We sell travel and outdoor gear, and our customers keep asking for a folding camera quadcopter that lives in a daypack. I want one under our own brand, made for us under contract, about 30,000 a year. Folded, with the propellers still on, it has to go into a pouch 225 x 180 x 85 mm. Ready to fly it should weigh 500 g and stay up for 22 minutes. It needs at least twice its weight in thrust so that it copes with a breeze. People fly it in dry weather, up to 35 °C.

The pilot must be able to point the camera anywhere from level to straight down, and rotor buzz mustn't spoil the picture. It records to an ordinary microSD card (15 x 11 x 1 mm) that comes out without opening anything. Spare batteries matter: swapped by hand in the field, impossible to plug in backwards, and you should see the charge on a spare while it is still in the bag. It has to work with our handset, so it carries the radio and video board we already buy (32 x 34 mm, card holder on its side) and our satellite module (22 mm square, 7 mm tall).

Factory cost should land near 80 dollars with one battery, without the handset. The factory is a plastics moulder with an electronics line. They don't do carbon fibre or overmoulding, and small metal parts get bought in. Assembly is by hand with electric screwdrivers, and the people on the line change often, so nobody can be fitting or adjusting by feel. A wrong part should either not go in or be easy to spot.

# The design

**What the brief comes down to**

The pouch, the flight time and the mass pull against each other. Long flight wants large propellers, which want long arms, which must disappear beside a short body. My parts estimate comes to about 558 g, so I size for that: 5.5 N of weight, or 1.4 N a rotor in hover. The worst case for arms and hinges in flight is full throttle, 3.2 N at each motor. Hard landings on the rear feet can load them more, and have yet to be worked out.

**1. Propellers: 190 mm, on four 2204 motors**

- At 1.4 N a disc of 190 mm needs 6 W of ideal power, 25 W for four. At about 42% overall efficiency that is 60 W.
- Propellers of 150 mm would need 76 W and cost about 5 minutes of flight.
- The motor gives 7.1 mN·m/A and is rated 0.04 N·m, with 0.06 peak. Hover takes about 0.018 and full throttle about 0.042, so full throttle is for bursts.
- The motors stand 375 mm apart on the diagonal. The closest discs clear each other by 43 mm.

**2. Folding: two storeys of arms**

- All four arms fold about vertical axes through 119°, the front ones rearward and the rear ones forward.
- At one height, each pod would have to lie beside the next arm. That takes 20.5 mm a side: the folded arms would be about 155 mm wide instead of 114, which leaves little of the pouch for the blades.
- So the rear rotors sit 35 mm lower. Their highest points, the hub screws, are at 38.85 mm; the front shoulders' undersides are at 40 mm.
- Slanted hinge axes could also tuck the rear arms under, but their seats would no longer draw straight out of a mould.
- The blades swing on their hubs, so they lie back along the arms and stay on.

**3. Hull: a seam that follows the hinges**

- The seam falls from 53 mm high at the front to 21 mm at the rear, and so splits every shoulder. Each hinge is laid in from above and closed by the upper shell.
- Shells, panel and caps are ABS with 1.3 mm walls and 1° of draft.

**4. Arms: glass-filled nylon channels**

- An arm is an open channel 13 mm wide with 1.2 mm walls, closed by a screwed cover. The wires are laid in, not threaded.
- At full thrust the front bar sees 3.2 N x 102 mm = 326 N·mm just past its root. With a section of about 148 mm⁴ that is 11 MPa.
- Without help from the cover it bends about 1.4 mm in PA6-GF30 and would bend about 3.5 mm in ABS. Carbon tube would be stiffer, but the factory can't make it and it needs bonded ends.
- Each arm is symmetrical, so one tool serves left and right.

**5. Hinges: no slop in flight, a click by hand**

- A brass bush 17.25 mm long with a 5 mm bore turns on a ground tube of 4.96 mm. The play is 0.04/17.25 rad, or 0.3 mm at the motor.
- Two acetal cams, one with three teeth and one with three notches, hold the arm. A spring presses them with 35 N, and 42 N at the crest. With greased 50° ramps the arm gives at about 0.4 N·m, or 3.2 N at the motor.
- The open stop comes 2.5° before the notch's middle, so the cam keeps the arm on its stop. Each rotor turns the way its arm folds, so its reaction also presses the arm open.
- Thrust pulls the feet of the front pivots outward with about 20 N. A stainless tie, 4 x 0.3 mm, joins them at 17 MPa. At the rear, horns on two webs wedge against the battery bay, whose floor becomes a strut.

**6. Battery: dropped in from above**

- Two cells in series give 7.6 V, 3,400 mAh, 26 Wh. One cell would double the full-throttle current from 25 A to 50 A.
- A drawer from the tail would take the place of the tail's end wall and of the two screw columns inside it. A top opening leaves the lower hull whole.
- Ribs guide the pack within 0.1 mm onto a six-blade plug. Two keys stop a reversed pack 4.4 mm above the blades.
- Two side latches hook under the deck, and a sprung catch holds the front.
- The button and five charge lamps are on the pack itself.
- The button switches the plus line through transistors doubled in parallel. Single ones would reach about 100 °C by estimate after a minute at full throttle on a 35 °C day, too hot over pouch cells. Doubled, they make half the heat: 35 + 65/2, or about 68 °C.
- From 55 °C at the cells, the controller eases the throttle toward hover, to keep them under 60 °C.

**7. Camera: tilt only, on soft balls**

- A stabilised gimbal needs more motors and a controller. At 80 dollars I take one 2 g servo, geared 39:21, so 90° of tilt uses 167° of its 180°.
- It gives 0.014 N·m at the camera. The spring that takes up gear backlash asks for 0.0046 N·m at most.
- The rotors run at 87 to 133 Hz (5,200 to 8,000 rpm). Four hollow silicone dampers are chosen to put the cradle's own frequencies below that, estimated at 13 to 67 Hz.
- The inertial sensor floats on foam with a brass weight, at about 50 Hz.

**8. Boards, heat and leads**

- The radio board's shield presses a thermal pad onto an aluminium spreader over belly vents. Its card holder opens in a dish in the right flank, seen from the front, where the card stands 1.4 mm proud for a fingertip.
- The satellite module sits under the front panel with nothing but plastic above it.
- Each arm's five wires pass round the pivot inside the shoulder and end in one six-way plug.
- Signal plugs differ in their number of ways. Only the flow and inertial sensors share a plug, and they share its pin-out too.

**How it is made**

- Injection moulded: shells, caps and cradle in ABS; bay in PC-ABS; battery case and lid in flame-retardant PC-ABS; arms, covers, hubs and blades in PA6-GF30; cams and latches in acetal; nose windows and lamp lenses in PC. Draft runs along the opening direction, and slides are kept to side holes.
- Small metal: pivots sawn from tube and ground; bushes headed, knurled and reamed; tie, sensor weight and spreader stamped; springs coiled.
- Die-cut: foam and rubber pads.
- Electronics line: main, battery, sensor and lamp boards.
- Bought: motors, servo, camera, radio, satellite and flow modules, cells, plugs, dampers, orange blade marks, screws.

**Order of assembly**

1. Build each arm: motor, lamp, lens, cover, then cams, spring and pressed bush. It is then a closed unit.
2. Build the camera into its cradle with the servo.
3. Fit spreader, radio board and flow sensor in the lower shell; hang the cradle, plug the camera in, and screw on the nose.
4. Fit the main board and its leads.
5. Set the pivots, tie and shims, lower the arms on and plug them in.
6. Build the upper shell with blade marks, satellite module, panel, tail cap and bay. Plug the module in and close the hull with the arms open on their stops; flared slots turn the cams into place. Drive six screws from below.
7. Fit hubs and blades last, the orange blades on the arms with an orange mark at their shoulder. Weld the pack separately and click it in.

For service, the same six screws open the hull. The satellite lead has slack, so it can be unplugged with the upper shell lifted.

**Check against the brief**

- Pouch 225 x 180 x 85 mm: met. Folded it is 201 mm long with the camera level, under 165 mm wide with the blades laid back, and 74 mm high.
- 500 g: missed. The estimate is 558 g, of which the battery is about 187 g. A smaller pack would cost flight time. Cutting 58 g from the 136 g of cells would leave about 15 minutes; will the buyer accept 558 g?
- 22 minutes: to be tested. 26 Wh less a 15% reserve, at 60 W, gives 22 minutes with nothing to spare.
- Twice its weight in thrust: to be tested. 4 x 3.2 N over 5.5 N is 2.3. The test must also show how long that lasts at 35 °C before the throttle limit cuts in.
- Dry weather, 35 °C: to be tested. Motors and vents are unsealed. At about 68 °C the battery's switch still warms the cells below it, so the test must show that the throttle limit keeps them under 60 °C.
- Camera from level to straight down: met, 90°.
- Picture free of rotor buzz: missed. The camera is aimed but not levelled, so the horizon leans with the aircraft. A cradle frequency of 67 Hz would magnify hover's 87 Hz about 1.5 times, so softer dampers must bring it well under 87/1.41 = 62 Hz. The camera will sag more on them. A trial has to settle their hardness and show that the cradle still clears the hull's front wall, 1.6 mm behind it.
- microSD card out without opening anything: met with the arms open. Folded, the right rear arm lies about 8 mm from the card and blocks it.
- Battery by hand, not backwards, charge visible: met, with the arms open for the swap. Each latch takes about 7 N, and a reversed pack stops 4.4 mm short of contact.
- Radio board and satellite module: met, both fit. The 32 x 34 mm board has its own four posts, and the 7 mm module ends 1.7 mm under the panel.
- No carbon fibre or overmoulding: met. Each moulded part is a single plastic, and small metal is bought in.
- 30,000 a year: not shown. That is 240,000 blades and 120,000 arms, so a production plan must settle cavities and line hours.
- Wrong parts: partly met. Clockwise and anticlockwise blades fit the same posts, and the moulded dot on the clockwise ones is easy to overlook. So the clockwise blades are moulded in orange, and an orange mark lies on top of each of their two shoulders: a wrong blade shows. Only those two shoulders have a recess for the mark. The hinge also depends on its grease; dry, it would be about three times as stiff. The line needs a metered dose, and a gauge to check that each arm gives at about 3.2 N. Wired arms fit either side, where a wrong one would reverse its rotor, so left and right need marks. An M2 x 8 hub screw fits the motor's base and would reach the windings, so it needs a different drive from the M2 x 4.
- Assembly by hand, not by feel: partly met. Stops set the arms and dots set the tilt gears, but the grease still lacks its dose and gauge.
- 80 dollars: not costed. Shared left and right arms, moulded structure and the single tilt servo serve it.

**Open points**

The model that follows doesn't have the softer dampers, the arm marks or the changed hub screws yet. Its release waits for:

- the trial that settles those dampers
- the tests named in the check, the landing loads, the grease control, the production plan, and a costing
- the buyer's answer on mass, which settles the pack.

design.py (build123d, millimetres) builds the pieces and their assembly, and ends with product, the parts list, where each made piece names the folder of its shop programs. Its other words: bodies: what moves as one, the first standing still; joins: how the copies of a body hold; joints: a tree, each at 0 in the pose drawn; stops: copies that meet at the end of a range; couples: gears, screws, belts and cables; followers: pushed along until they touch; springs: their two ends; cables: drawn only; order: each copy with the way it comes from, and how far; show: about six seconds of the product at work; yearly: how many are made in a year; spec: the ratings, loads, sizes and flows of such a product; drives: what moves each axis; tools: tool points with their payload; balances: it walks, flies, swims or balances. Part 1 of 3:

FILE: design.py
"""Folding camera quadcopter: 375 mm diagonal, four 2204 outrunners, 2S top-loading battery, tilting camera."""

from collections import namedtuple
from functools import cache
from math import acos, atan2, cos, degrees, radians, sin, sqrt, tan

from build123d import *


# ---------------------------------------------------------------- fuselage
WALL, DRAFT = 1.3, 1
LEAN = tan(radians(DRAFT))
SHUT_OFF = 3  # lean of the edges of windows, along which the mould's halves shut on each other
CORNER, RIB_ROOT = 0.6, 0.35  # inside radii between walls, and at the roots of ribs and bosses
BELLY, DECK, TOP = 6, 56, 68  # heights
BELLY_R = 5
FRONT, BATTERY_FRONT, BATTERY_REAR = -69.3, -34, 76.5  # the three seams across the back
SEAM_GAP = 0.15  # each side of a seam
STUB_ROOM = 0.7  # beyond the cam's key, for the stub of its gate
GATE_POCKET = (10, 0.5, 1.4)  # width, depth and height of the pockets that keep the gates' stubs out of the battery's way
PLAN = [(24.2, FRONT), (25.5, -50), (26.4, -28), (26.9, 0), (27, 22), (27, 42), (26.8, 60), (26.3, 77),
        (25.5, 89), (24.2, 94), (21, 98.5), (16.4, 101.4), (11, 102.6), (0, 103)]  # half outline at the deck
BACK_ROUND, PANEL_ROUND = (17, 65), (13.5, 82)  # width and last slope of the rounding of the back
SEAM_FALL = (-28, 40)  # the shells' seam falls from the front shoulders to the rear ones
SHELF, SHELF_HALF, SHELF_PAD = 46, 23.6, 1  # underside of the nose, its half width, and the thickening of its root
NOSE_ROOT = -66
NOSE_FOOT = [(SHELF + WALL, 24.3, -92.7), (51, 24.2, -92.6)]  # height, half width, front
NOSE_FACE = (57, 24, -86.2)
NOSE_DOME = [(59.5, 23.4, -85.5), (62, 22.3, -84.2), (64.2, 20.6, -82.2), (66, 18.4, -79.6), (67.3, 15.8, -76.4), (TOP, 13, -73)]
EYE_D, EYE_X, EYE_Y, EYE_FOOT = 5, 7.5, -88.3, 49.4
NOSE_LAMP_Y = -79.5

# ---------------------------------------------------------------- screws and their bosses
PILOT, CLEAR, BOSS, HEAD_ROOM = 1.6, 2.3, 4.2, 4.3  # for 2 mm thread-forming screws
FINE_PILOT, FINE_CLEAR, FINE_BOSS, FINE_HEAD_ROOM = 1.35, 1.9, 3.7, 3.6  # for 1.7 mm


def pair(x, y):
    return [(x, y), (-x, y)]


NOSE_SCREWS = pair(19, -74.5)
PANEL_SCREWS = pair(16, -63.5)
BAY_SCREWS = pair(16, -40) + pair(14, 82.5)  # they also draw the front panel and the tail cap down
TAIL_SCREWS, COLUMN_TOP = pair(10, 93), 44
FLANK_RIBS = [(25.1, -24), (25.8, 14)]
CROSS_WEBS, PLUG_WEB, HORN_TOP = (47, 63.5), 73, 33.5  # webs between the rear shoulders, and behind the battery's plug

# ---------------------------------------------------------------- shoulders and arms
SWEEP, FOLD = 31, 119  # open angle from crosswise; travel
SHOULDER_OUT, SHOULDER_HALF = 10, 10.5  # outer face, from the pivot
SHOULDER_ROOT = ((-15.6, 21), -13.9)  # its outboard corner and its inboard corner's reach, from the pivot
POCKET_ROOT, THROAT_ROOT = (-11.4, -10.6), (-17, -15.5)
CHEEK, SHOULDER_SEAM, SHOULDER_H = 3.4, 13, 22.5  # above the shoulder's underside
SHIM_D, SHIM_T, TIE_W = 10, 0.3, 4
ARM_W, ARM_H, ARM_WALL, ROOT_R, CREASE = 13, 9, 1.2, 8.5, 19
POD_R, POD_RIM, POD_PLATE, FLARE = 14, 2.5, 1.5, 22
RAMP = (19.5, 14.5)  # foot and head of the ramp, from the motor's axis
Arm = namedtuple("Arm", "end x y z inboard corner length drop step seat")
FRONT_ARM = Arm(end=-1, x=37.5, y=-45.5, z=40, inboard=(14, 11.8), corner=5, length=124, drop=3.8, step=-0.5, seat=9.7)
REAR_ARM = Arm(end=1, x=38.5, y=57, z=8, inboard=(11.6, 10.5), corner=9, length=130, drop=3.3, step=0.8, seat=6.7)
ARM_LIFT = CHEEK + SHIM_T
COVER_BOSS_H, COVER_SEAT = 2.7, 1.5
LENS_D, LENS_FLANGE, LENS_DEPTH, LAMP_BOARD = 12, (14.5, 1.2), 2.3, (10, 16, 1)
LAMP_HOLE, LAMP_PINS, LAMP_WIRE_X = 1.3, [(0, 6.2), (0, -6.2)], -3.2
LEAD_R = 9.8  # motor leads, from the motor's axis

# ---------------------------------------------------------------- hinge
PIVOT_D, PIVOT_WALL, PIVOT_PLAY, PIVOT_L = 5, 0.4, 0.04, SHOULDER_H - WALL - CHEEK  # the screw clamps the shells on the pivot's ends
PIVOT_BORE = PIVOT_D - 2 * PIVOT_WALL
BUSH_D, BUSH_SEAT, BUSH_PRESS, BUSH_HEAD, SLEEVE_D = 7.2, 6.4, 0.05, (10.4, 0.5), 9.4
END_PLAY = 0.25  # between the shoulder's roof and the bush's head, which is the upper thrust face
BUSH_L, LEAD_IN = PIVOT_L - SHIM_T - END_PLAY, 0.3
CAM_D, CAM_BORE, CAM_T, CAM_LIFT, CAM_RAMP, CAM_LAND, CAM_BIAS = 12, 7.4, 2, 0.9, 9, 10, 2.5
CAM_KEY, CAM_EAR, CAM_PLATE, CAM_RIM = (3, 9), (2.4, 7.4), 1.2, 3  # width and reach
CAM_FLARE, CAM_SLOT = (2.2, 12), 5.3  # length and angle of the flare that turns an ear into its slot as the hull is closed; the slot's depth
CAM_TURNS = (0, 120, 240)  # an ear for each tooth, so that the sliding cam fits its socket in any notch
CAM_REST = CAM_LIFT * CAM_BIAS / CAM_RAMP  # the stop holds the teeth part way up their ramps
# 35 N at rest and 42 N at the crest, on greased ramps of 50 degrees: the arm gives at 0.41 N m, which is 3.2 N at its motor
HINGE_SPRING = dict(wire=1.1, outer=10, active_coils=2, free_length=9.65, fitted_length=round(BUSH_L - BUSH_HEAD[1] - ARM_H - CAM_REST - CAM_PLATE, 2))

# ---------------------------------------------------------------- motor 2204 and propeller; heights above the motor's seat
BELL_D, BELL_Z, BELL_TOP, BELL_CHAMFER = 26, 10.6, 13.8, 1.4
BELL_HUB, BELL_PILOT = 4.2, (6, 1.2)
VENT_R, VENT_W, VENT_ARC, VENTS = 7.6, 2.3, 44, (50, 130, 230, 310)
RING_BORE, RING_Z = 24.8, 3.2
BASE_D, BASE_T, BASE_TUBE, BASE_H = 16, 2.6, 9, 9.5
BASE_PCD = 12  # standard 2204 mount, four M2
STATOR_D, STATOR_Z, STATOR_H, SLOTS, POLES = 22, 4.7, 4, 12, 14
SHAFT_D, SHAFT_Z, SHAFT_CLIP = 3, (-2, 20), (6, 0.6)
HUB_D, HUB_EAR, HUB_PLATE, HUB_GAP, HUB_CAP, HUB_POST = 13, 3.3, 1.2, 2.55, 1.3, 4
BLADE_PIVOT, BLADE_ROOT, BLADE_T, BLADE_FOLD = 8.5, 3.7, 2.4, (99, 116)  # swing back and forward
# span, chord, pitch angle, thickness, thickness of the trailing edge
BLADE = [(2.4, 5.2, 0, 2.1, 1.4), (7, 6.5, 6, 2.1, 1), (14, 13, 21, 1.8, 0.45), (23, 19, 21, 1.6, 0.3), (35, 20.5, 19, 1.5, 0.3), (50, 19.5, 15.5, 1.4, 0.3),
         (65, 17, 13, 1.3, 0.3), (77, 13.5, 11.5, 1.15, 0.3), (83.5, 9.5, 11, 1.05, 0.3), (86.5, 5.8, 11, 1, 0.3)]
AEROFOIL = [(0, 0, 0), (0.04, 0.42, 0.14), (0.2, 0.76, 0.6), (0.45, 0.92, 0.97), (0.7, 1, 0.88), (0.88, 0.84, 0.46), (0.97, 0.47, 0.13), (1, 0, 0)]  # share of the chord, fullness, camber
HAND_DOT, HAND_DOT_SPAN = (2, 0.3), 9  # on the clockwise blades and under their two shoulders
BLADE_MARK = (8, 0.2)  # in a recess on top of the same two shoulders, in the colour of the clockwise blades
BLADE_Z = BELL_TOP + HUB_PLATE + HUB_GAP / 2

# ---------------------------------------------------------------- battery
BUTTON_Y, BUTTON_D, BUTTON_RING = -2, 10.6, 13
BUTTON_TRAVEL, BUTTON_PLAY = 0.25, 0.3  # the switch's stroke; the room over the button's flange
GAUGE_Y, GAUGE_PITCH, GAUGE_D = 44.5, 5, 1.8
GAUGE = [(0, GAUGE_Y + k * GAUGE_PITCH) for k in range(-2, 3)]
LATCH_Y, LATCH_W, LATCH_TRAVEL = 49, 12, 1.8
CASE_HALF, CASE_Z, CASE_WALL, BAY_PLAY = 21.5, 29.5, 1.1, 0.35
GUIDE_PLAY, SIDE_GUIDES, END_GUIDE_X = 0.1, (-24, 30, 70), 12  # ribs in the bay
KEY_Y, KEY, KEY_TOP = 61, (2.3, 1.2), 41  # depth and width of the two keys; a pack that is the wrong way round stops on them, 4 above the blades
BAY_PAD, BAY_PAD_Y, BAY_PAD_GAP = (20, 10, 1.5), 55, 1  # it presses the latches' hooks under the deck
WELD_RIDGE, WELD_RUNS = (0.4, 0.3), ((-30, 41), (57, 73))  # width and height of the energy director on the case, and where it runs
CATCH_W, CATCH_BITE, CATCH_RAMP, CATCH_SPARE = 8, 0.8, 35, 0.3
CELL, CELL_Y = (38, 88, 9.5), 12.5  # the two cells may swell by a tenth before they meet anything but their foam pad
PACK_BOARD, PACK_BOARD_Y, PACK_BOARD_Z = (32, 102, 1.2), 22.5, 55
PACK_TOP = PACK_BOARD_Z + PACK_BOARD[2]
PACK_SCREWS, TONGUE_Y = pair(12, -12) + pair(12, 37), (-29, 3, 35, 71)
SWITCH_H, SEAT_X, LATCH_BACK, LATCH_SPRING_Z = 1.5, 3.5, 18.7, 60
LATCH_SPRING = dict(wire=0.45, outer=3.6, active_coils=12, free_length=20, fitted_length=LATCH_BACK - SEAT_X)  # 5.3 N at rest, 7.3 N pressed
POWER_Y, POWER_PLUG, BLADE_PITCH = 68.5, (27, 7), 4
POWER_WAYS = ("minus", "minus", "minus", "plus", "plus", "data")
TERMINAL_X, TAP, LINK_X = 13.7, (-14.2, 57.5), -6  # where the cells' leads enter the board
THERMISTOR, THERMISTOR_AT, THERMISTOR_HOLES = (3.6, 8, 0.6), (-6, 26), [(-7, 33), (-5, 33)]  # under the cells' pad

# ---------------------------------------------------------------- boards
MAIN_BOARD, MAIN_Y, MAIN_Z = (40, 136, 1.2), 6, 21
MAIN_TOP = MAIN_Z + MAIN_BOARD[2]
MAIN_SCREWS = pair(16.8, -58.5) + pair(16.8, 13) + pair(16.8, POWER_Y)
ARM_SOCKET, ARM_SOCKET_X, ARM_SOCKET_Y = (16, 7.7, 2), 10, {-1: -21, 1: 47}  # Molex Pico-Lock 2.0, six ways of 6.5 A; y of its mouth
ARM_PITCH, ARM_WAYS, ARM_PLUG_IN, ARM_PLUG_OUT = 2, (6, 3, 1, 4, 5), 3.6, 2  # the ways of phases A, B and C, and of the lamp's plus and return
SOCKETS = {"flow": (-7, -58), "video": (-7, -52), "satellite": (-0.5, -40), "sensor": (10, -44.5)}  # JST SH
SERVO_SOCKET, LAMP_SOCKET = (-4.5, -46), (-11.5, -46)  # JST SH
JST_WAYS = {"Signal": 6, "Video": 4, "Satellite": 7, "Servo": 3, "Lamp": 2}  # only the flow and sensor leads share a plug, and they share their pin-out too
SOCKET, PLUG_TOP = (2.9, 4.25), 6.3
# The inertial sensor's board and its weight, 5.7 g, float on soft foam at about 50 Hz; the rotors run at 87 to 133 Hz.
SENSOR_AT, SENSOR_BOARD, SENSOR_WEIGHT_T, SENSOR_PAD, SENSOR_SOCKET_Y = (6.5, -54), (14, 14, 1), 3, (6, 10), -3.5  # the pad's thickness and hole
SENSOR_Z = MAIN_TOP + SENSOR_PAD[0] + SENSOR_WEIGHT_T
VIDEO_Y, VIDEO_Z, VIDEO_BOARD = -13, 13.5, (32, 34, 1)
VIDEO_SCREWS = pair(13, VIDEO_Y - 14) + pair(13, VIDEO_Y + 14)
CARD_MOUTH, CARD_Z, CARD_SLOT = 23.4, VIDEO_Z + VIDEO_BOARD[2] + 0.9, (13, 3)  # for a microSD card, 15 x 11 x 1
CARD_DEPTH, CARD_DISH = 12.2, (24.8, 18, 23)  # the card stands 1.4 out of a dish, for the 1.2 stroke of its push-push holder; the dish's floor, width and top
CAMERA_PLUG, CAMERA_SOCKET = (6, 5, 1.2), (5, VIDEO_Y - 14)
SPREADER, SPREADER_Z, SPREADER_HOLE = (40, 46, 0.8), 9.9, 5
THERMAL_PAD, THERMAL_GAP = (18, 18, 1), 0.8
FLOW_Y, FLOW_Z, FLOW_LENS, RANGER_Y = 26, 11.5, 6, 33
FLOW_SCREWS = pair(9, FLOW_Y + 3)
GPS_Y, GPS_SIZE, GPS_PAD_T, GPS_PAD_HOLE, GPS_LEAD = -52, 22, 2, 7, (4, -47)
ANTENNA, ANTENNA_X, ANTENNA_Z = (6, 0.6, 26), 13, 30
BELLY_PAD, BELLY_PAD_Y = (32, 8), (-52, 72)
VENT_PITCH, VENT_SLOT, BELLY_VENTS = 3.4, 1.6, ((VIDEO_Y, 22), (sum(CROSS_WEBS) / 2, 13))

# ---------------------------------------------------------------- camera
TILT_Y, TILT_Z, TILT = -85, 19.5, 90  # z
CAMERA_HALF, CAMERA_FRONT, CAMERA_R, CAMERA_WALL = 14, 12.5, 10.4, 1.2
CRADLE_HALF, CRADLE_Y, CRADLE_CORNER, CRADLE_Z, CRADLE_WALL = 25.5, (-95.7, -70.6), 11, (30.5, 41.7), 1.2  # z
MODULE, PINION_TEETH, GEAR_TEETH, GEAR_W, BACKLASH = 0.5, 21, 39, 2, 0.12  # the tilt takes 167 of the servo's 180 degrees
SERVO_Z, TIMING_DOT = TILT_Z + MODULE * (PINION_TEETH + GEAR_TEETH) / 2, (0.9, 0.2)  # the two dots meet when the camera is level
SERVO_X, SERVO_Y, SERVO_T, SERVO_SHAFT = (-5, 11), (TILT_Y - 3.5, TILT_Y + 12), 6.2, (3, 1.1)  # shaft and its flat
SERVO_SCREWS = [(-7.5, TILT_Y + 5), (0, TILT_Y - 6)]
YOKE_X, YOKE_T, YOKE_W = 16.5, 2.6, 11.6
STOP_D, STOP_ANGLE = (14.2, 16.8), 58
TRUNNION_D, LEAD_TRUNNION_D, TRUNNION_WALL, TRUNNION_L = 3, 8, 0.5, 7  # the camera's plug passes through the wide one
TRUNNION_GLUE, TRUNNION_PLAY, LEAD_TRUNNION_PLAY = 0.05, 0.12, 0.2  # room for the nylon to swell in damp air
# The tilt spring holds the gears on one flank with 2.0 N mm when the camera is level, and 4.6 N mm when it looks down.
TILT_WIRE, TILT_COIL_R, TILT_PITCH, TILT_COILS, TILT_PRELOAD = 0.4, 5.7, 0.42, 4, 70
TILT_LEGS, TILT_LEG_ANGLE, TILT_REST = (8.5, 6), 150, (1.4, 9)  # legs on the yoke and on the camera; height and foot of the rib for the first
WINDOW, GEAR_SCREW_Y, SENSOR_Y = (10, 0.7), 6.6, 2
DAMPERS, DAMPER_HOLE, DAMPER_WALL = pair(12.5, -75) + pair(11.5, -85.5), 3.2, 0.4
COAX_X, COAX_WINDOW, SERVO_WINDOW = -19, (3.5, 7.5), (6.5, 4)  # both windows pass a plug


# ================================================================ drafted features
def post(at, d, root, tip, draft=DRAFT):
    """A boss or a cored hole along Z: d across at its tip, wider toward its root."""
    height = abs(tip - root)
    plane = Plane((*at, root), x_dir=(1, 0, 0), z_dir=(0, 0, 1 if tip > root else -1))
    return Solid.make_cone(d / 2 + height * tan(radians(draft)), d / 2, height, plane) if draft else Solid.make_cylinder(d / 2, height, plane)


def bore(at, d, z0, z1):
    return post(at, d, z0, z1, 0)


def contour(corners, z, grow=0.0):
    """A closed outline through (x, y) or (x, y, radius), moved outward by grow."""
    area = sum(a[0] * b[1] - a[1] * b[0] for a, b in zip(corners, corners[1:] + corners[:1]))
    corners = corners if area > 0 else corners[::-1]
    points, turns = [Vector(c[0], c[1], z) for c in corners], []
    for k, corner in enumerate(corners):
        come, go = (points[k] - points[k - 1]).normalized(), (points[(k + 1) % len(points)] - points[k]).normalized()
        out = (come + go).normalized().cross(Vector(0, 0, 1))
        half = acos(max(-1, min(1, come.dot(go)))) / 2
        point = points[k] + out * (grow / cos(half))
        convex = 1 if come.cross(go).Z > 0 else -1
        r = max(corner[2] + convex * grow, 0.2) if len(corner) > 2 else 0
        turns.append((point - come * r * tan(half), point - out * convex * r * (1 / cos(half) - 1), point + go * r * tan(half)))
    edges = []
    for turn, following in zip(turns, turns[1:] + turns[:1]):
        if (turn[0] - turn[2]).length > 1e-6:
            edges.append(Edge.make_three_point_arc(*turn))
        edges.append(Edge.make_line(turn[2], following[0]))
    return Wire(edges)


def pad(corners, z0, z1, draft=DRAFT, grow=0.0):
    """An extrusion that has its outline at z0 and narrows toward z1; a negative draft widens it."""
    return Solid.make_loft([contour(corners, z0, grow), contour(corners, z1, grow - abs(z1 - z0) * tan(radians(draft)))], ruled=True)


def rect(x0, x1, y0, y1, *radius):
    return [(x0, y0, *radius), (x1, y0, *radius), (x1, y1, *radius), (x0, y1, *radius)]


def about(at, w, l, *radius):
    return rect(at[0] - w / 2, at[0] + w / 2, at[1] - l / 2, at[1] + l / 2, *radius)


def rib(corners, root, tip):
    """A rib or a notch that has its outline at its tip and is wider toward its root."""
    return pad(corners, tip, root, -0.6)


def opening(corners, mouth, floor):
    """A window in a wall's rim that has its outline at its floor and is wider toward its mouth."""
    return pad(corners, floor, mouth, -SHUT_OFF)


def sharp(part, way):
    """The edges at the part's sharp outside (way 1) or inside (way -1) corners."""
    neighbours, edges = {}, ShapeList()
    for face in part.faces():
        for edge in face.edges():
            other, middle = neighbours.setdefault(edge, face), edge.position_at(0.5)
            if way * face.normal_at(middle).cross(other.normal_at(middle)).dot(edge.tangent_at(0.5)) > sin(radians(35)):
                edges.append(edge)
    return edges


def rounded(room, mouth, radius=CORNER):
    """A hollow with its corners rounded, but for those round its mouth, which is its top (-1) or its bottom (0)."""
    room = room.solids().sort_by(SortBy.VOLUME)[-1]
    rim = room.faces().sort_by(Axis.Z)[mouth].edges()
    return room.fillet(radius, [edge for edge in sharp(room, 1) if edge not in rim])


def across(plane, corners, width):
    """A profile drawn on the plane and extruded to both sides of it."""
    return plane.location * pad(corners, -width / 2, width / 2, 0)


def both(*shapes):
    return [*shapes, *(s.mirror(Plane.YZ) for s in shapes)]


def polar(r, angle):
    return r * cos(radians(angle)), r * sin(radians(angle))


def turned(profile):
    with BuildPart() as piece:
        with BuildSketch(Plane.XZ):
            Polygon(*profile, align=None)
        revolve(axis=Axis.Z)
    return piece.part


# ================================================================ the skin
SEAM = [(-120, FRONT_ARM.z + SHOULDER_SEAM), (SEAM_FALL[0], FRONT_ARM.z + SHOULDER_SEAM),
        (SEAM_FALL[1], REAR_ARM.z + SHOULDER_SEAM), (140, REAR_ARM.z + SHOULDER_SEAM)]


def seam_height(y):
    (y0, z0), (y1, z1) = SEAM[1:3]
    return z0 + (z1 - z0) * min(max((y - y0) / (y1 - y0), 0), 1)


def above_seam(lift=0.0):
    return across(Plane.YZ, [(y, z + lift) for y, z in SEAM] + [(SEAM[-1][0], 120), (SEAM[0][0], 120)], 200)


def stretches(points, run, breaks):
    """One smooth curve through the points, in stretches that meet at the breaks, closed by a straight line."""
    whole = Edge.make_spline(points, parameters=run)
    ways = [whole.tangent_at(point) for point in points]
    ends = [0, *breaks, len(points) - 1]
    curves = [Edge.make_spline(points[a:b + 1], [ways[a] * speed(points, run, a), ways[b] * speed(points, run, b)], parameters=run[a:b + 1], scale=False) for a, b in zip(ends, ends[1:])]
    return Wire([*curves, Edge.make_line(points[-1], points[0])])


def speed(points, run, k):
    a, b = max(k - 1, 0), min(k + 1, len(points) - 1)
    return ((points[k] - points[a]).length + (points[b] - points[k]).length) / (run[b] - run[a])


def waterline(z, inset, front=None):
    """The fuselage's outline at height z, set in by inset(y)."""
    points = [Vector(x, y) for x, y in PLAN] + [Vector(-x, y) for x, y in PLAN[-2::-1]]
    run = [0.0]
    for a, b in zip(points, points[1:]):
        run.append(run[-1] + (b - a).length)
    guide, moved = Edge.make_spline(points, parameters=run), []
    for point in points:
        way = guide.tangent_at(point)
        moved.append(Vector(point.X - way.Y * inset(point.Y), point.Y + way.X * inset(point.Y), z))
    for end in (moved[0], moved[-1]):
        end.Y = FRONT + inset(FRONT) if front is None else front
    return stretches(moved, run, (3, 8, 12, 14, 18, 23))


@cache
def lower_skin(wall=0.0):
    """The belly and the flanks, drafted down from the seam; with wall, the room inside."""
    def line(z, extra=0.0):
        return waterline(z, lambda y: wall + extra + (2 * seam_height(y) - DECK - z) * LEAN)

    r, last = BELLY_R - wall, radians(78)
    foot = BELLY + BELLY_R
    belly = [line(foot - r * sin(last * k / 5) / sin(last), r * (1 - cos(last * k / 5))) for k in range(6)]
    return Solid.make_loft(belly).fuse(Solid.make_loft([line(foot), line(DECK + wall)], ruled=True))


@cache
def upper_skin(wall=0.0):
    """The flanks, drafted up from the seam to the deck."""
    return Solid.make_loft([waterline(z, lambda y: wall - (DECK - z) * LEAN) for z in (SEAM[-1][1] - 2 - wall, DECK - wall)], ruled=True)


@cache
def back_skin(rounding, wall=0.0):
    """The rounded back, from the deck up."""
    width, last = rounding[0], radians(rounding[1])
    first = radians(5)
    height = (TOP - DECK) / (sin(last) - sin(first))
    lines = []
    for k in range(7):
        t = first + (last - first) * k / 6
        inset = width * (cos(first) - cos(t)) + wall * cos(t) ** 0.5
        z = DECK + height * (sin(t) - sin(first)) - wall * (0.1 + 0.9 * k / 6)
        lines.append(waterline(z, lambda y: inset, FRONT - 3))
    return Solid.make_loft(lines)


def back_part(y0, y1, rounding, wall=0.0):
    """The stretch of the back between two seams."""
    return back_skin(rounding, wall) & pad(rect(-40, 40, y0 + SEAM_GAP, y1 - SEAM_GAP), DECK - 1, TOP + 1, grow=-wall)


def nose_line(z, half, front):
    """Half a superellipse, closed by a straight line toward the body."""
    turns = [0, 6, 16, 30, 45, 60, 74, 84, 90]
    right = [Vector(half * cos(radians(t)) ** 0.62 if t < 90 else 0, NOSE_ROOT + (front - NOSE_ROOT) * sin(radians(t)) ** 0.62, z) for t in turns]
    points = right + [Vector(-p.X, p.Y, z) for p in right[-2::-1]]
    return stretches(points, list(range(len(points))), (5, 11))


@cache
def nose_skin(wall=0.0):
    """Lip, sloping face and dome of the nose."""
    def line(row, side, drop):
        return nose_line(row[0] - wall * drop, row[1] - wall * side, row[2] + wall * side)

    foot, lip, brow = line(NOSE_FOOT[0], 1, 0.5), line(NOSE_FOOT[1], 1, 0.45), line(NOSE_FACE, 1, 0.45)
    dome = [line(row, 1 - 0.12 * k, 0.5 + 0.1 * k) for k, row in enumerate(NOSE_DOME)]
    whole = Solid.make_loft([foot, lip, brow], ruled=True).fuse(Solid.make_loft([brow, *dome]))
    return whole & pad(rect(-40, 40, -110, FRONT - 2 * SEAM_GAP), SHELF, TOP + 1, grow=-wall)


def on_shoulder(arm, corners):
    """From the right pivot's own axes (outward, toward the arm's sweep) to the product's."""
    return [(arm.x + c[0], arm.y + arm.end * c[1], *c[2:]) for c in corners]


def shoulder_outline(arm, root=None, *radius):
    ((u0, v0), u1), v1, outer = SHOULDER_ROOT, -arm.inboard[0], -arm.inboard[1]
    if root:  # the same edges, ended short of the flank for a pocket and past it for the throat
        a, b = root[0] - WALL, root[1] - WALL
        v0, v1 = v0 + (SHOULDER_HALF - v0) * (a - u0) / (SHOULDER_OUT - u0), v1 + (outer - v1) * (b - u1) / (SHOULDER_OUT - u1)
        u0, u1 = a, b
    return on_shoulder(arm, [(u1, v1, *radius), (SHOULDER_OUT, outer, 3), (SHOULDER_OUT, SHOULDER_HALF, arm.corner), (u0, v0, *radius)])


def shoulder(arm, way, wall=0.0):
    """The upper (way 1) or lower (way -1) half of a right shoulder; with wall, the pocket in it."""
    seam, end = arm.z + SHOULDER_SEAM, arm.z + (SHOULDER_H - wall if way > 0 else wall)
    stops_short = wall and not (way > 0 and arm is FRONT_ARM)
    outline = shoulder_outline(arm, POCKET_ROOT if stops_short else None, WALL + 0.8) if wall else shoulder_outline(arm)
    block = pad(outline, seam - way * wall, end, grow=-wall)
    edges = block.faces().sort_by(Axis.Z)[-1 if way > 0 else 0].edges()
    return block.fillet(1.8 - wall, edges if wall else edges.sort_by(Axis.X)[1:])


def lid_relief(wall=0.0):
    """The room of the battery lid's corner in a front shoulder."""
    return pad(rect(0, 26.5, BATTERY_FRONT, 0), DECK - wall, TOP, -DRAFT, SEAM_GAP + wall * 0.9)


def upper_pocket(arm, wall):
    return shoulder(arm, 1, wall).cut(lid_relief(wall)) if arm is FRONT_ARM else shoulder(arm, 1, wall)


def wire_notches():
    """Where the arms' wires and the shoulder tie pass the flanks and the nose lamp's lead passes the front wall; all are open upward."""
    notches = [rib(on_shoulder(arm, rect(-15.5, -9, -5.5, TIE_W / 2 + 0.5)), arm.z + SHOULDER_SEAM + 1, arm.z + CHEEK - 0.1) for arm in (FRONT_ARM, REAR_ARM)]
    return [*both(*notches), rib(about((0, FRONT + 1), 4, 4), DECK, SHELF + WALL + 0.3)]


def arm_window(arm):
    """What the arm sweeps out of the shoulder's wall; its two ends are the arm's stops."""
    def side(angle, way, along):
        (x, y), (dx, dy) = polar(along, angle), polar(ARM_W / 2, angle + 90 * way)
        return x + dx, y + dy

    corners = [side(SWEEP, 1, 0), side(SWEEP, 1, 24), (26, -16), side(SWEEP - FOLD, -1, 20), side(SWEEP - FOLD, -1, 0)]
    return opening(on_shoulder(arm, corners), arm.z + SHOULDER_SEAM + 1, arm.z + CHEEK)


def nose_relief():
    """The room of the nose cap above the shelf."""
    room = rib(rect(-35, 35, -110, FRONT + 0.2), DECK + 2, SHELF + WALL)
    room = room.fillet(0.45, room.faces().sort_by(Axis.Z)[0].edges().sort_by(Axis.Y)[-1:])
    return room & opening(rect(-SHELF_HALF - 0.2, SHELF_HALF + 0.2, -120, FRONT + 2), DECK + 2, SHELF + WALL)


def front_wall_openings(length):
    """Air inlets and cable holes in the front wall, as long as asked from inside it."""
    corners = [about((k * VENT_PITCH, 21), VENT_SLOT, 14, 0.7) for k in range(-2, 3)]
    corners += [about((0, SERVO_Z), *SERVO_WINDOW, 1), about((COAX_X, TILT_Z), *COAX_WINDOW, 1)]
    return [Plane.XZ.location * pad(c, -FRONT - 2.4, -FRONT - 2.4 + length, -1) for c in corners]


def card_slot(length):
    """The memory card's slot in the right flank, as long as asked from inside it."""
    return Plane.YZ.location * pad(about((VIDEO_Y, CARD_Z), *CARD_SLOT, 1), CARD_MOUTH - 0.3, CARD_MOUTH + length, -2)


def card_dish(wall=0.0):
    """Room for a fingertip round the card's slot, open to the belly."""
    floor, width, top = CARD_DISH
    return pad(rect(floor, floor + 10, VIDEO_Y - width / 2, VIDEO_Y + width / 2, 2.5), top + wall, BELLY - 1, -0.6, wall * 0.85)


# ================================================================ shells and caps
PIVOTS = [(arm, (side * arm.x, arm.y)) for arm in (FRONT_ARM, REAR_ARM) for side in (1, -1)]
PIVOT_SEAT = 1.9  # depth of the pivot screw's recess
FLOOR, CEILING = BELLY + WALL, DECK - WALL
BATTERY_OUTLINE = rect(-CASE_HALF, CASE_HALF, BATTERY_FRONT + SEAM_GAP, BATTERY_REAR - SEAM_GAP, 1.6)
BAY_FLOOR = CASE_Z - BAY_PAD_GAP


def battery_tub(top, bottom, grow):
    """A drafted tub on the battery's outline."""
    return pad([(x, y, r + 1.2) for x, y, r in BATTERY_OUTLINE], top, bottom, grow=grow)


def spigot(at, root, tip):
    """A taper that leads the pivot on and wedges in its bore at the root."""
    r, length = PIVOT_BORE / 2 + 0.02, abs(tip - root)
    end = r - length * tan(radians(0.6))
    place = Plane((*at, root), x_dir=(1, 0, 0), z_dir=(0, 0, 1 if tip > root else -1)).location
    return place * turned([(0, -0.3), (r, -0.3), (end, length - 2 * LEAD_IN), (end - LEAD_IN, length), (0, length)])


def horn(y):
    """A wedge between the upper flank and the bay, whose floor so becomes a strut between the roofs of the rear shoulders."""
    bay = CASE_HALF + BAY_PLAY + CASE_WALL - (CEILING - MAIN_Z + 1) * LEAN
    point = across(Plane.XZ, [(bay - 1, MAIN_Z - 2), (bay + 5, MAIN_Z - 2), (bay + 5, HORN_TOP - 5), (bay + 2.4, HORN_TOP), (bay + 1.1, HORN_TOP), (bay - 1, HORN_TOP - 4.5)], 200)
    return pad(rect(bay, bay + 5, y - 0.7, y + 0.7), MAIN_Z - 1, HORN_TOP + 1) & point & upper_skin(WALL)


@cache
def make_lower_shell():
    arms = (FRONT_ARM, REAR_ARM)
    with BuildPart() as shell:
        add(lower_skin())
        add(above_seam(), mode=Mode.SUBTRACT)
        add(both(*[shoulder(arm, -1) for arm in arms]))
        fillet(sharp(shell.part, -1), CORNER)
        # shelf that carries the nose cap and the camera
        shelf = Solid.extrude(Face(nose_line(SHELF, *NOSE_FOOT[0][1:])), (0, 0, WALL))
        add(shelf & pad(rect(-SHELF_HALF, SHELF_HALF, -100, FRONT + 1), SHELF - 1, DECK, 0))
        fillet(sharp(shell.part, -1).filter_by_position(Axis.Z, SHELF - 0.1, SHELF + 0.1), CORNER)
        shelf_pads = [rect(-8.5, 8.5, -81, FRONT + 2, 1), *[rect(x - 2.7, x + 2.7, y - 3, FRONT + 2, 1) for x, y in NOSE_SCREWS]]
        add([pad(corners, SHELF + 0.3, SHELF - SHELF_PAD) for corners in shelf_pads])
        fillet(sharp(shell.part, -1).filter_by_position(Axis.Z, SHELF - SHELF_PAD - 0.1, SHELF - SHELF_PAD + 0.1), CORNER)
        add(pad(rect(-SHELF_HALF, SHELF_HALF, FRONT - CORNER, FRONT + 1), SHELF + WALL, SHELF + WALL + CORNER, 0))  # stock for the radius on the shelf's root
        add(nose_relief(), mode=Mode.SUBTRACT)
        add([rounded(lower_skin(WALL), -1), *both(*[shoulder(arm, -1, WALL) for arm in arms])], mode=Mode.SUBTRACT)
        # pivot seats, columns, posts and ribs
        before, inside = sharp(shell.part, -1), FLOOR - 0.4
        add([post(at, 9, arm.z + 0.9, arm.z + CHEEK) for arm, at in PIVOTS])
        add([post(at, HEAD_ROOM + 2.3, inside, COLUMN_TOP) for at in TAIL_SCREWS])
        posts = [(MAIN_SCREWS, MAIN_Z), (VIDEO_SCREWS, VIDEO_Z), (FLOW_SCREWS, FLOW_Z)]
        add([post(at, BOSS, inside, top) for places, top in posts for at in places])
        add(both(rib(about((17.8, VIDEO_Y), 1, 40), inside, SPREADER_Z)))
        add(both(rib(rect(8.15, 9.05, FRONT + 0.9, FRONT + 4), inside, SEAM[0][1] - 0.5) & lower_skin(WALL / 2)))
        add(both(*[rib(rect(x - 1.6, x + 2, y - 0.5, y + 0.5), inside, seam_height(y) - 1) & lower_skin(WALL / 2) for x, y in FLANK_RIBS]))
        # webs across the hull, on which the main board lies too
        add([rib(about((0, y), 60, 0.9), inside, MAIN_Z) & lower_skin(WALL / 2) for y in CROSS_WEBS])
        add(rib(about((0, PLUG_WEB), POWER_PLUG[0], 0.9), inside, MAIN_Z))
        fillet(sharp(shell.part, -1) - before, RIB_ROOT)
        add(both(*[arm_window(arm) for arm in arms]), mode=Mode.SUBTRACT)
        add(wire_notches(), mode=Mode.SUBTRACT)
        # tips that hold the upper shell's flanks in line, the webs' horns and the pivots' spigots
        add(both(*[rib(rect(x - 1.5, x, y - 0.45, y + 0.45), seam_height(y) - 2, seam_height(y) + 2.5) for x, y in FLANK_RIBS]))
        add(both(*[horn(y) for y in CROSS_WEBS]))
        add([spigot(at, arm.z + CHEEK, arm.z + 7) for arm, at in PIVOTS])
        add([bore((side * (arm.x + 6), arm.y), HAND_DOT[0], arm.z - HAND_DOT[1], arm.z + 0.3) for arm in arms for side in (1, -1) if side * arm.end > 0])
        add(card_dish(WALL) & lower_skin(WALL / 2))
        add(card_dish(), mode=Mode.SUBTRACT)
        # screw holes
        add([post(at, PILOT - 0.1, top, FLOOR - 0.3, 0.5) for places, top in posts for at in places], mode=Mode.SUBTRACT)
        add([post(at, HEAD_ROOM, arm.z - 1, arm.z + PIVOT_SEAT) for arm, at in PIVOTS], mode=Mode.SUBTRACT)
        add([post(at, CLEAR - 0.1, arm.z + 7.5, arm.z + 1, 0.6) for arm, at in PIVOTS], mode=Mode.SUBTRACT)
        add([post(at, HEAD_ROOM, BELLY - 1, COLUMN_TOP - WALL) for at in TAIL_SCREWS], mode=Mode.SUBTRACT)
        add([bore(at, CLEAR, COLUMN_TOP - 2, COLUMN_TOP + 1) for at in TAIL_SCREWS], mode=Mode.SUBTRACT)
        with BuildSketch(Plane.XY.offset(SHELF - SHELF_PAD)):
            with Locations(*NOSE_SCREWS):
                Circle(CLEAR / 2)
            with Locations(*DAMPERS):
                Circle(DAMPER_HOLE / 2)
        extrude(amount=WALL + SHELF_PAD, mode=Mode.SUBTRACT)
        # vents and sensor windows in the belly
        with BuildSketch(Plane.XY.offset(BELLY)):
            for y, length in BELLY_VENTS:
                with Locations(*[(k * VENT_PITCH, y) for k in range(-3, 4)]):
                    SlotOverall(length, VENT_SLOT, rotation=90)
            with Locations((0, FLOW_Y)):
                Circle(FLOW_LENS / 2 + 0.3)
            with Locations((0, RANGER_Y)):
                SlotOverall(7, 3.6)
        extrude(amount=WALL, mode=Mode.SUBTRACT)
        add([*front_wall_openings(3), card_slot(4)], mode=Mode.SUBTRACT)
    return shell.part


def cam_socket(arm):
    """A socket for the sliding cam, with a flared slot for each of its ears."""
    roof, mouth, width = arm.z + SHOULDER_H - WALL + 0.3, arm.z + SHOULDER_SEAM + 0.2, CAM_EAR[0] + 0.1
    slot = [rib(rect(4, 9, -width / 2, width / 2), mouth - 1, mouth + CAM_SLOT), pad(rect(5, 9, -width / 2, width / 2), mouth + CAM_FLARE[0], mouth - 0.2, -CAM_FLARE[1])]
    slots = [cut.rotate(Axis.Z, arm.end * (SWEEP + CAM_BIAS) + turn) for cut in slot for turn in CAM_TURNS]
    hollow = [post((0, 0), CAM_D + 0.3, mouth - 1, roof + 1, 0.6), post((0, 0), CAM_D + 0.3, mouth - 0.2, mouth + 0.7, 28)]
    return Pos(arm.x, arm.y) * post((0, 0), CAM_D + 3.1, roof, mouth, 0.6).cut(*hollow, *slots)


@cache
def make_upper_shell():
    arms = (FRONT_ARM, REAR_ARM)
    with BuildPart() as shell:
        add(upper_skin())
        add(above_seam(), mode=Mode.INTERSECT)
        add(both(shoulder(REAR_ARM, 1)))
        fillet(sharp(shell.part, -1), CORNER)
        add(both(shoulder(FRONT_ARM, 1).cut(lid_relief())))
        add([rounded(upper_skin(WALL), 0), *both(*[upper_pocket(arm, WALL) for arm in arms])], mode=Mode.SUBTRACT)
        # under the deck, the front shoulders are open to the hull from wall to wall
        add(both(pad(shoulder_outline(FRONT_ARM, THROAT_ROOT), FRONT_ARM.z + SHOULDER_SEAM - WALL, CEILING, grow=-WALL)), mode=Mode.SUBTRACT)
        add(pad(BATTERY_OUTLINE, CEILING - 1, DECK + 0.1, 0, BAY_PLAY), mode=Mode.SUBTRACT)
        # bosses for the tail's screws; in each shoulder a slotted socket for the sliding cam, and the pivot's spigot
        add([*[post(at, BOSS, CEILING + 0.3, COLUMN_TOP) for at in TAIL_SCREWS], *both(*[cam_socket(arm) for arm in arms])])
        fillet([edge for edge in sharp(shell.part, -1) if edge.is_closed], RIB_ROOT)
        for arm in arms:
            at, roof = (arm.x, arm.y), arm.z + SHOULDER_H - WALL
            add(both(spigot(at, roof, arm.z + 11)))
            add(both(post(at, PILOT - 0.1, arm.z + 10, roof, 0.5)), mode=Mode.SUBTRACT)
        add([post(at, PILOT - 0.1, COLUMN_TOP - 1, CEILING, 0.5) for at in TAIL_SCREWS], mode=Mode.SUBTRACT)
        add([bore(at, BLADE_MARK[0] + 0.3, arm.z + SHOULDER_H - BLADE_MARK[1], arm.z + SHOULDER_H + 1) for arm, at in PIVOTS if at[0] * arm.end > 0], mode=Mode.SUBTRACT)
        with BuildSketch(Plane.XY.offset(CEILING)):
            with Locations(*PANEL_SCREWS, *BAY_SCREWS):
                Circle(CLEAR / 2)
            with Locations(GPS_LEAD):
                RectangleRounded(JST_WAYS["Satellite"] + 3, 5, 1)
        extrude(amount=WALL, mode=Mode.SUBTRACT)
    return shell.part


def panel_skin(wall=0.0):
    """The front shoulders rise into notches in the panel's skirt."""
    (x0, y0), (x1, y1) = shoulder_outline(FRONT_ARM)[0], shoulder_outline(FRONT_ARM)[-1]
    notch = pad([(x0, y0), (x1, y1), (x1 + 8, y1 + 3), (x1 + 8, y0)], DECK - 1, TOP + 1, -0.6, SEAM_GAP + wall)
    return back_part(FRONT - SEAM_GAP, BATTERY_FRONT, PANEL_ROUND, wall).cut(*both(notch))


def tail_skin(wall=0.0):
    return back_part(BATTERY_REAR, 120, BACK_ROUND, wall)


def lid_skin(wall=0.0):
    return back_part(BATTERY_FRONT, BATTERY_REAR, BACK_ROUND, wall)


def gate_pocket(y, out, reach=1):
    """A pocket in the foot of an end wall that looks along y (out 1) or against it (out -1), as long as asked from the wall."""
    width, depth, height = GATE_POCKET
    return opening(rect(-width / 2, width / 2, y - out * depth, y + out * reach), DECK - 0.5, DECK + height)


def make_cap(skin, room, places, foot, openings=()):
    with BuildPart() as cap:
        add(skin())
        add(room, mode=Mode.SUBTRACT)
        add([post(at, BOSS, TOP, foot) & skin(WALL / 2) for at in places])
        add([post(at, PILOT - 0.1, foot - 1, TOP, 0.5) & skin(WALL * 1.2) for at in places], mode=Mode.SUBTRACT)
        if openings:
            add(openings, mode=Mode.SUBTRACT)
    return cap.part


@cache
def make_front_panel():
    return make_cap(panel_skin, rounded(panel_skin(WALL), 0), PANEL_SCREWS + BAY_SCREWS[:2], DECK)


@cache
def make_tail_cap():
    return make_cap(tail_skin, rounded(tail_skin(WALL), 0), BAY_SCREWS[2:], DECK, [gate_pocket(BATTERY_REAR + SEAM_GAP, -1)])


def nose_lead_notch():
    return opening(about((0, FRONT - 1), 3, 4), SHELF, SHELF + WALL + 2.5)


def eye_holes():
    return [post(at, EYE_D + 0.12, EYE_FOOT - 3, 58, 0.5) for at in pair(EYE_X, EYE_Y)]


@cache
def make_nose_cap():
    counterbores = [post(at, CLEAR - 0.1, SHELF, DECK, 0.5) for at in NOSE_SCREWS]
    return make_cap(nose_skin, nose_skin(WALL), NOSE_SCREWS, SHELF + WALL, [*eye_holes(), nose_lead_notch(), *counterbores])


def eye_slope(drop=0.0):
    """What lies under the nose's sloping face, from the foot of a window."""
    (z0, _, y0), (z1, _, y1) = NOSE_FOOT[1], NOSE_FACE
    def height(y):
        return z0 + (z1 - z0) * (EYE_Y + y - y0) / (y1 - y0) - EYE_FOOT - drop
    return across(Plane.YZ, [(-4, -5), (4, -5), (4, height(4)), (-4, height(-4))], 10)


@cache
def make_nose_window():
    with BuildPart() as window:
        add(post((0, 0), EYE_D, 0, 58 - EYE_FOOT, 0.5))
        add(eye_slope(0.2), mode=Mode.INTERSECT)
        add(post((0, 0), EYE_D - 2.2, -1, 8) & eye_slope(1.8), mode=Mode.SUBTRACT)
    return window.part


@cache
def make_belly_pad():
    with BuildPart() as foot:
        with BuildSketch():
            SlotOverall(*BELLY_PAD)
        extrude(amount=BELLY)
    return foot.part


# ================================================================ arms; the origin is on the pivot, at the arm's underside
def arm_outline(arm, z, inset):
    """Root ring, flat bar, flared neck and motor pod."""
    root, half, pod = ROOT_R - inset, ARM_W / 2 - inset, POD_R - inset
    tx, ty = polar(pod, 90 + FLARE)
    side = [Vector(sqrt(root**2 - half**2), half, z), Vector(arm.length + tx - (ty - half) / tan(radians(FLARE)), half, z), Vector(arm.length + tx, ty, z)]
    other = [Vector(p.X, -p.Y, z) for p in side]
    return Wire([Edge.make_three_point_arc(side[0], (-root, 0, z), other[0]), Edge.make_line(*other[:2]), Edge.make_line(*other[1:]),
                 Edge.make_three_point_arc(other[2], (arm.length + pod, 0, z), side[2]), Edge.make_line(side[2], side[1]), Edge.make_line(side[1], side[0])])


def arm_plan(arm, inset=0.0, draft=DRAFT):
    return Solid.make_loft([arm_outline(arm, z, inset + (z - ARM_WALL) * tan(radians(draft))) for z in (-8, 16)], ruled=True)


def underside(arm, s):
    return -arm.drop * min(max((s - CREASE) / (arm.length - RAMP[0] - CREASE), 0), 1)


def arm_line(arm, lift):
    """The arm's underside in side view, raised by lift."""
    return [(s, underside(arm, s) + lift) for s in (-40, CREASE, arm.length - RAMP[0], arm.length + 40)]


def arm_room(arm, share=1.0):
    """The hollow of an arm; with share 0.5, up to the middle of its walls."""
    wall, neck = ARM_WALL * share, arm.length - RAMP[0]
    roof, plate = ARM_H - CAM_T - wall, arm.seat - POD_PLATE * share
    ramp = [(neck + 0.6, ARM_H + arm.step - arm.drop - wall)] if arm is FRONT_ARM else []  # the rear arm's roof runs straight into the pod's
    top = [(-40, roof), (CAM_KEY[1] + 1.4, roof), (CAM_KEY[1] + 3.4, ARM_H - wall + min(arm.step, 0)), (CREASE + 1, ARM_H - wall + min(arm.step, 0)),
           (CREASE + 2.5, ARM_H + arm.step - wall - 0.1), *ramp, (neck + 4, plate), (arm.length + 40, plate)]
    return arm_plan(arm, wall) & across(Plane.XZ, top + [(arm.length + 40, -7), (-40, -7)], 40)


def root_window():
    """The open back of the root ring, where the wires leave."""
    return opening([(0, 0), polar(12, 62), (-12, 12), (-12, -12), polar(12, -62)], -1, ARM_H - CAM_T - ARM_WALL)


def cover_screws(arm):
    return [(s, 0) for s in (30, (arm.length + 4) / 2, arm.length - 26)]


def motor_screws(x=0.0):
    return [(x + dx, dy) for dx, dy in (polar(BASE_PCD / 2, 45 + 90 * k) for k in range(4))]


def lamp_height(arm):
    """Underside of the lamp board."""
    return ARM_WALL - arm.drop + LENS_FLANGE[1]

def make_arm(arm):
    length, rim, pod = arm.length, arm.seat + POD_RIM, (arm.length, 0)
    top = [(-40, ARM_H), (CREASE, ARM_H), (CREASE + 0.8, ARM_H + arm.step), (length - RAMP[0], ARM_H + arm.step - arm.drop), (length - RAMP[1], rim), (length + 40, rim)]
    with BuildPart() as body:
        add(arm_plan(arm))
        add(across(Plane.XZ, top + arm_line(arm, ARM_WALL)[::-1], 40), mode=Mode.INTERSECT)
        upward = [f for f in body.faces() if f.normal_at().Z > 0.3]
        fillet([e for f in upward for e in f.edges() if sum(any(e.is_same(o) for o in g.edges()) for g in upward) == 1], 0.6)
        add([rounded(arm_room(arm), 0), root_window()], mode=Mode.SUBTRACT)
        # the bush's sleeve with its web, and the cam's keyed seat
        roof = ARM_H - CAM_T - ARM_WALL + 0.3
        add([post((0, 0), SLEEVE_D, roof, 0, 0.6), rib(rect(3.5, 10, -0.5, 0.5), roof, ARM_WALL + 0.3)])
        add([post((0, 0), CAM_D + 0.1, ARM_H + 1, ARM_H - CAM_T), rib(rect(0, CAM_KEY[1] + STUB_ROOM, -CAM_KEY[0] / 2 - 0.03, CAM_KEY[0] / 2 + 0.03), ARM_H + 1, ARM_H - CAM_T)], mode=Mode.SUBTRACT)
        add([bore((0, 0), BUSH_SEAT - BUSH_PRESS, -1, ARM_H), post((0, 0), BUSH_SEAT - BUSH_PRESS, ARM_H - CAM_T + 0.1, ARM_H - CAM_T - LEAD_IN, 25)], mode=Mode.SUBTRACT)
        # bosses for the cover and posts on the lamp board
        for at in cover_screws(arm):
            foot, roof = underside(arm, at[0]) + COVER_BOSS_H, underside(arm, at[0]) + ARM_H + arm.step
            add(post(at, FINE_BOSS, roof - 0.7, foot))
            add(post(at, FINE_PILOT - 0.05, foot - 1, roof - 1, 0.5), mode=Mode.SUBTRACT)
        for _, y in LAMP_PINS:
            add([post((length, y), 2.2, arm.seat - 1, lamp_height(arm) + LAMP_BOARD[2]), post((length, y), LAMP_HOLE - 0.15, lamp_height(arm) + 2, lamp_height(arm) + 0.1)])
        # motor seat
        add(rounded(post(pod, 2 * (POD_R - 1.5), rim + 1, arm.seat), -1), mode=Mode.SUBTRACT)
        with BuildSketch(Plane.XY.offset(arm.seat)):
            with Locations(*motor_screws(length)):
                Circle(1.1)
            with Locations(pod):
                Circle(3.6)
            with Locations((length - LEAD_R, 0)):
                SlotOverall(6, 2.4, rotation=90)
        extrude(amount=-POD_PLATE, mode=Mode.SUBTRACT)
    return body.part


FOOT_X, FOOT = 10.5, (4.6, 9)


def rear_foot(arm, wall=0.0):
    floor = -arm.z - ARM_LIFT
    return pad(about((arm.length + FOOT_X, 0), *FOOT, 2), ARM_WALL - arm.drop - 0.3 + wall, floor + wall, 2, -wall)


def make_cover(arm):
    level = ARM_WALL - arm.drop
    with BuildPart() as cover:
        add(arm_plan(arm, draft=0))
        add(across(Plane.XZ, arm_line(arm, 0) + arm_line(arm, ARM_WALL)[::-1], 40), mode=Mode.INTERSECT)
        for at in cover_screws(arm):
            z = underside(arm, at[0])
            add(post(at, FINE_HEAD_ROOM + 1.9, z + 0.6, z + COVER_BOSS_H))
            add([post(at, FINE_HEAD_ROOM, z - 1, z + COVER_SEAT), bore(at, FINE_CLEAR, z, z + 4)], mode=Mode.SUBTRACT)
        # lips that enter the pod
        with BuildSketch(Plane.XY.offset(level)):
            with Locations((arm.length, 0)):
                Circle(POD_R - ARM_WALL - 0.1)
                Circle(POD_R - ARM_WALL - 1.1, mode=Mode.SUBTRACT)
                Rectangle(13, 30, mode=Mode.INTERSECT)
        extrude(amount=1.2)
        add([bore((0, 0), SLEEVE_D + 0.4, -1, 3), bore((arm.length, 0), LENS_D + 0.3, level - 2, level + 1)], mode=Mode.SUBTRACT)
        if arm is REAR_ARM:
            add(rear_foot(arm))
            add(rear_foot(arm, ARM_WALL), mode=Mode.SUBTRACT)
    return cover.part


@cache
def make_front_arm():
    return make_arm(FRONT_ARM)


@cache
def make_rear_arm():
    return make_arm(REAR_ARM)


@cache
def make_front_arm_cover():
    return make_cover(FRONT_ARM)


@cache
def make_rear_arm_cover():
    return make_cover(REAR_ARM)


@cache
def make_lamp_lens():  # origin under its flange
    depth = ARM_WALL + LENS_DEPTH
    with BuildPart() as lens:
        add(post((0, 0), LENS_D - 0.2, 0, -depth, 2))
        fillet(lens.edges().sort_by(Axis.Z)[0], 1.6)
        add(bore((0, 0), LENS_FLANGE[0], 0, LENS_FLANGE[1]))
        add(post((0, 0), LENS_D - 2.6, 2, 1.2 - depth, 2), mode=Mode.SUBTRACT)
    return lens.part


# ================================================================ hinge
def tube(outer, inner, length):
    with BuildPart() as piece:
        with BuildSketch():
            Circle(outer / 2)
            Circle(inner / 2, mode=Mode.SUBTRACT)
        extrude(amount=length)
    return piece.part


def cam_teeth():
    """Three teeth with helical flanks, hanging from z = 0."""
    def section(angle, depth):
        ends = [polar(r, angle) for r in (CAM_BORE / 2 - 0.6, CAM_D / 2 + 0.6)]
        return Wire.make_polygon([(*ends[0], -depth), (*ends[1], -depth), (*ends[1], 0.4), (*ends[0], 0.4)])

    foot, land = CAM_LAND / 2 + CAM_RAMP * 1.2, CAM_LAND / 2
    tooth = Solid.make_loft([section(-foot, -0.2 * CAM_LIFT), section(-land, CAM_LIFT), section(land, CAM_LIFT), section(foot, -0.2 * CAM_LIFT)], ruled=True)
    return [tooth.rotate(Axis.Z, 60 + turn) for turn in CAM_TURNS]


@cache
def make_arm_cam():  # origin on its top face
    with BuildPart() as cam:
        with BuildSketch():
            Circle(CAM_D / 2)
            Rectangle(CAM_KEY[1], CAM_KEY[0], align=(Align.MIN, Align.CENTER))
            Circle(CAM_BORE / 2, mode=Mode.SUBTRACT)
        extrude(amount=-CAM_T)
        add(cam_teeth(), mode=Mode.SUBTRACT)
    return cam.part


@cache
def make_sliding_cam():  # origin at the roots of its teeth
    with BuildPart() as cam:
        add(cam_teeth())
        add(tube(CAM_D - 0.3, CAM_BORE + 0.2, 4).moved(Pos(Z=-2)), mode=Mode.INTERSECT)
        with BuildSketch():
            Circle(CAM_D / 2)
            for turn in CAM_TURNS:
                Rectangle(CAM_EAR[1], CAM_EAR[0], turn, align=(Align.MIN, Align.CENTER))
            Circle(CAM_BORE / 2, mode=Mode.SUBTRACT)
        extrude(amount=CAM_PLATE + CAM_RIM)
        add(bore((0, 0), HINGE_SPRING["outer"] + 0.3, CAM_PLATE, CAM_PLATE + CAM_RIM), mode=Mode.SUBTRACT)
    return cam.part


def make_pivot():
    return tube(PIVOT_D - PIVOT_PLAY, PIVOT_BORE, PIVOT_L)


def bush_outline():
    """Knurled seat, shank for the cams and the spring, and head."""
    seat, shank, head, step, neck, c = BUSH_SEAT / 2, BUSH_D / 2, BUSH_HEAD[0] / 2, ARM_H - CAM_T, BUSH_L - BUSH_HEAD[1], LEAD_IN
    return [(seat - c / 2, 0), (seat, c), (seat, step), (shank, step), (shank, neck - c / 2), (shank + c / 2, neck), (head, neck), (head, BUSH_L)]


@cache
def make_hinge_bush():  # pressed into the arm through the spring and both cams, it makes the hinge one unit and carries the thrust's moment
    r, c = PIVOT_D / 2, LEAD_IN
    return turned([*bush_outline(), (r + c / 2, BUSH_L), (r, BUSH_L - c), (r, c), (r + c / 2, 0)])


def tie_outline():
    x, eye, waist = FRONT_ARM.x, SHIM_D / 2, TIE_W / 2
    end = [(x - eye - 3, -waist, 3), (x - eye + 1, -eye, 3), (x + eye, -eye, eye - 0.5), (x + eye, eye, eye - 0.5), (x - eye + 1, eye, 3), (x - eye - 3, waist, 3)]
    return end + [(-px, -py, r) for px, py, r in end]


def make_shoulder_tie():  # it keeps the feet of the front pivots from spreading under thrust, and its eyes are their thrust washers
    with BuildPart() as tie:
        with BuildSketch():
            add(Face(contour(tie_outline(), 0)))
            with Locations(*pair(FRONT_ARM.x, 0)):
                Circle(PIVOT_D / 2, mode=Mode.SUBTRACT)
        extrude(amount=SHIM_T)
    return tie.part


def make_spring(size):
    return tube(size["outer"], size["outer"] - 2 * size["wire"], size["fitted_length"])


def make_hinge_spring():
    return make_spring(HINGE_SPRING)


def make_latch_spring():
    return make_spring(LATCH_SPRING)


# ================================================================ motor and propeller; the origin is on the motor's seat
@cache
def make_stator():  # the bought motor's fixed part: base, bearing tube and wound stack
    with BuildPart() as stator:
        with BuildSketch(Plane.XY.offset(STATOR_Z)):
            Circle(STATOR_D / 2)
            Circle(STATOR_D / 2 - 0.8, mode=Mode.SUBTRACT)
            with PolarLocations(STATOR_D / 2, SLOTS, start_angle=180 / SLOTS):
                Rectangle(3, 1.3, mode=Mode.SUBTRACT)
            Circle(5.8)
            with PolarLocations(8, SLOTS):
                Rectangle(5.2, 1.6)
        extrude(amount=STATOR_H)
        coil = Plane.YZ.location * pad(about((0, STATOR_Z + STATOR_H / 2), 2.9, STATOR_H + 2.8, 1.2), 6, 10, -6)
        add([coil.rotate(Axis.Z, 360 / SLOTS * k) & bore((0, 0), 30, RING_Z, BELL_Z - 0.4) for k in range(SLOTS)])
        add([bore((0, 0), BASE_D, 0, BASE_T), bore((0, 0), BASE_TUBE, 0, BASE_H)])
        add([bore((0, 0), SHAFT_D + 0.06, 0, BASE_H), *[bore(at, 2, 0, BASE_T) for at in motor_screws()]], mode=Mode.SUBTRACT)
    return stator.part


@cache
def make_motor_bell():  # the bought motor's moving part: bell, magnets and shaft
    r, shaft, (low, high), pilot, c = BELL_D / 2, SHAFT_D / 2, SHAFT_Z, BELL_TOP + BELL_PILOT[1], LEAD_IN
    clip, under = SHAFT_CLIP[0] / 2, -0.1 - SHAFT_CLIP[1]
    with BuildPart() as bell:
        add(turned([(0, low), (shaft, low), (shaft, under), (clip, under), (clip, -0.1), (shaft, -0.1), (shaft, BASE_H + 0.1), (BELL_HUB / 2, BASE_H + 0.1), (BELL_HUB / 2, BELL_Z),
                    (RING_BORE / 2, BELL_Z), (RING_BORE / 2, RING_Z), (r, RING_Z), (r, BELL_TOP - BELL_CHAMFER), (r - BELL_CHAMFER, BELL_TOP), (BELL_PILOT[0] / 2, BELL_TOP),
                    (BELL_PILOT[0] / 2, pilot - c), (BELL_PILOT[0] / 2 - c, pilot), (shaft, pilot), (shaft, high - c), (shaft - c, high), (0, high)]))
        with BuildSketch(Plane.XY.offset(STATOR_Z - 0.5)):
            with PolarLocations(STATOR_D / 2 + 0.9, POLES):
                Rectangle(1.3, 4)
        extrude(amount=STATOR_H + 1)
        with BuildSketch(Plane.XY.offset(BELL_Z)):
            for angle in VENTS:
                SlotArc(Edge.make_circle(VENT_R, start_angle=angle - VENT_ARC / 2, end_angle=angle + VENT_ARC / 2), VENT_W)
            with Locations(*pair(BLADE_PIVOT, 0)):
                Circle(1)
        extrude(amount=BELL_TOP - BELL_Z, mode=Mode.SUBTRACT)
    return bell.part


def hub_outline():
    with BuildSketch() as outline:
        Circle(HUB_D / 2)
        SlotCenterToCenter(2 * BLADE_PIVOT, 2 * HUB_EAR)
    return outline.sketch
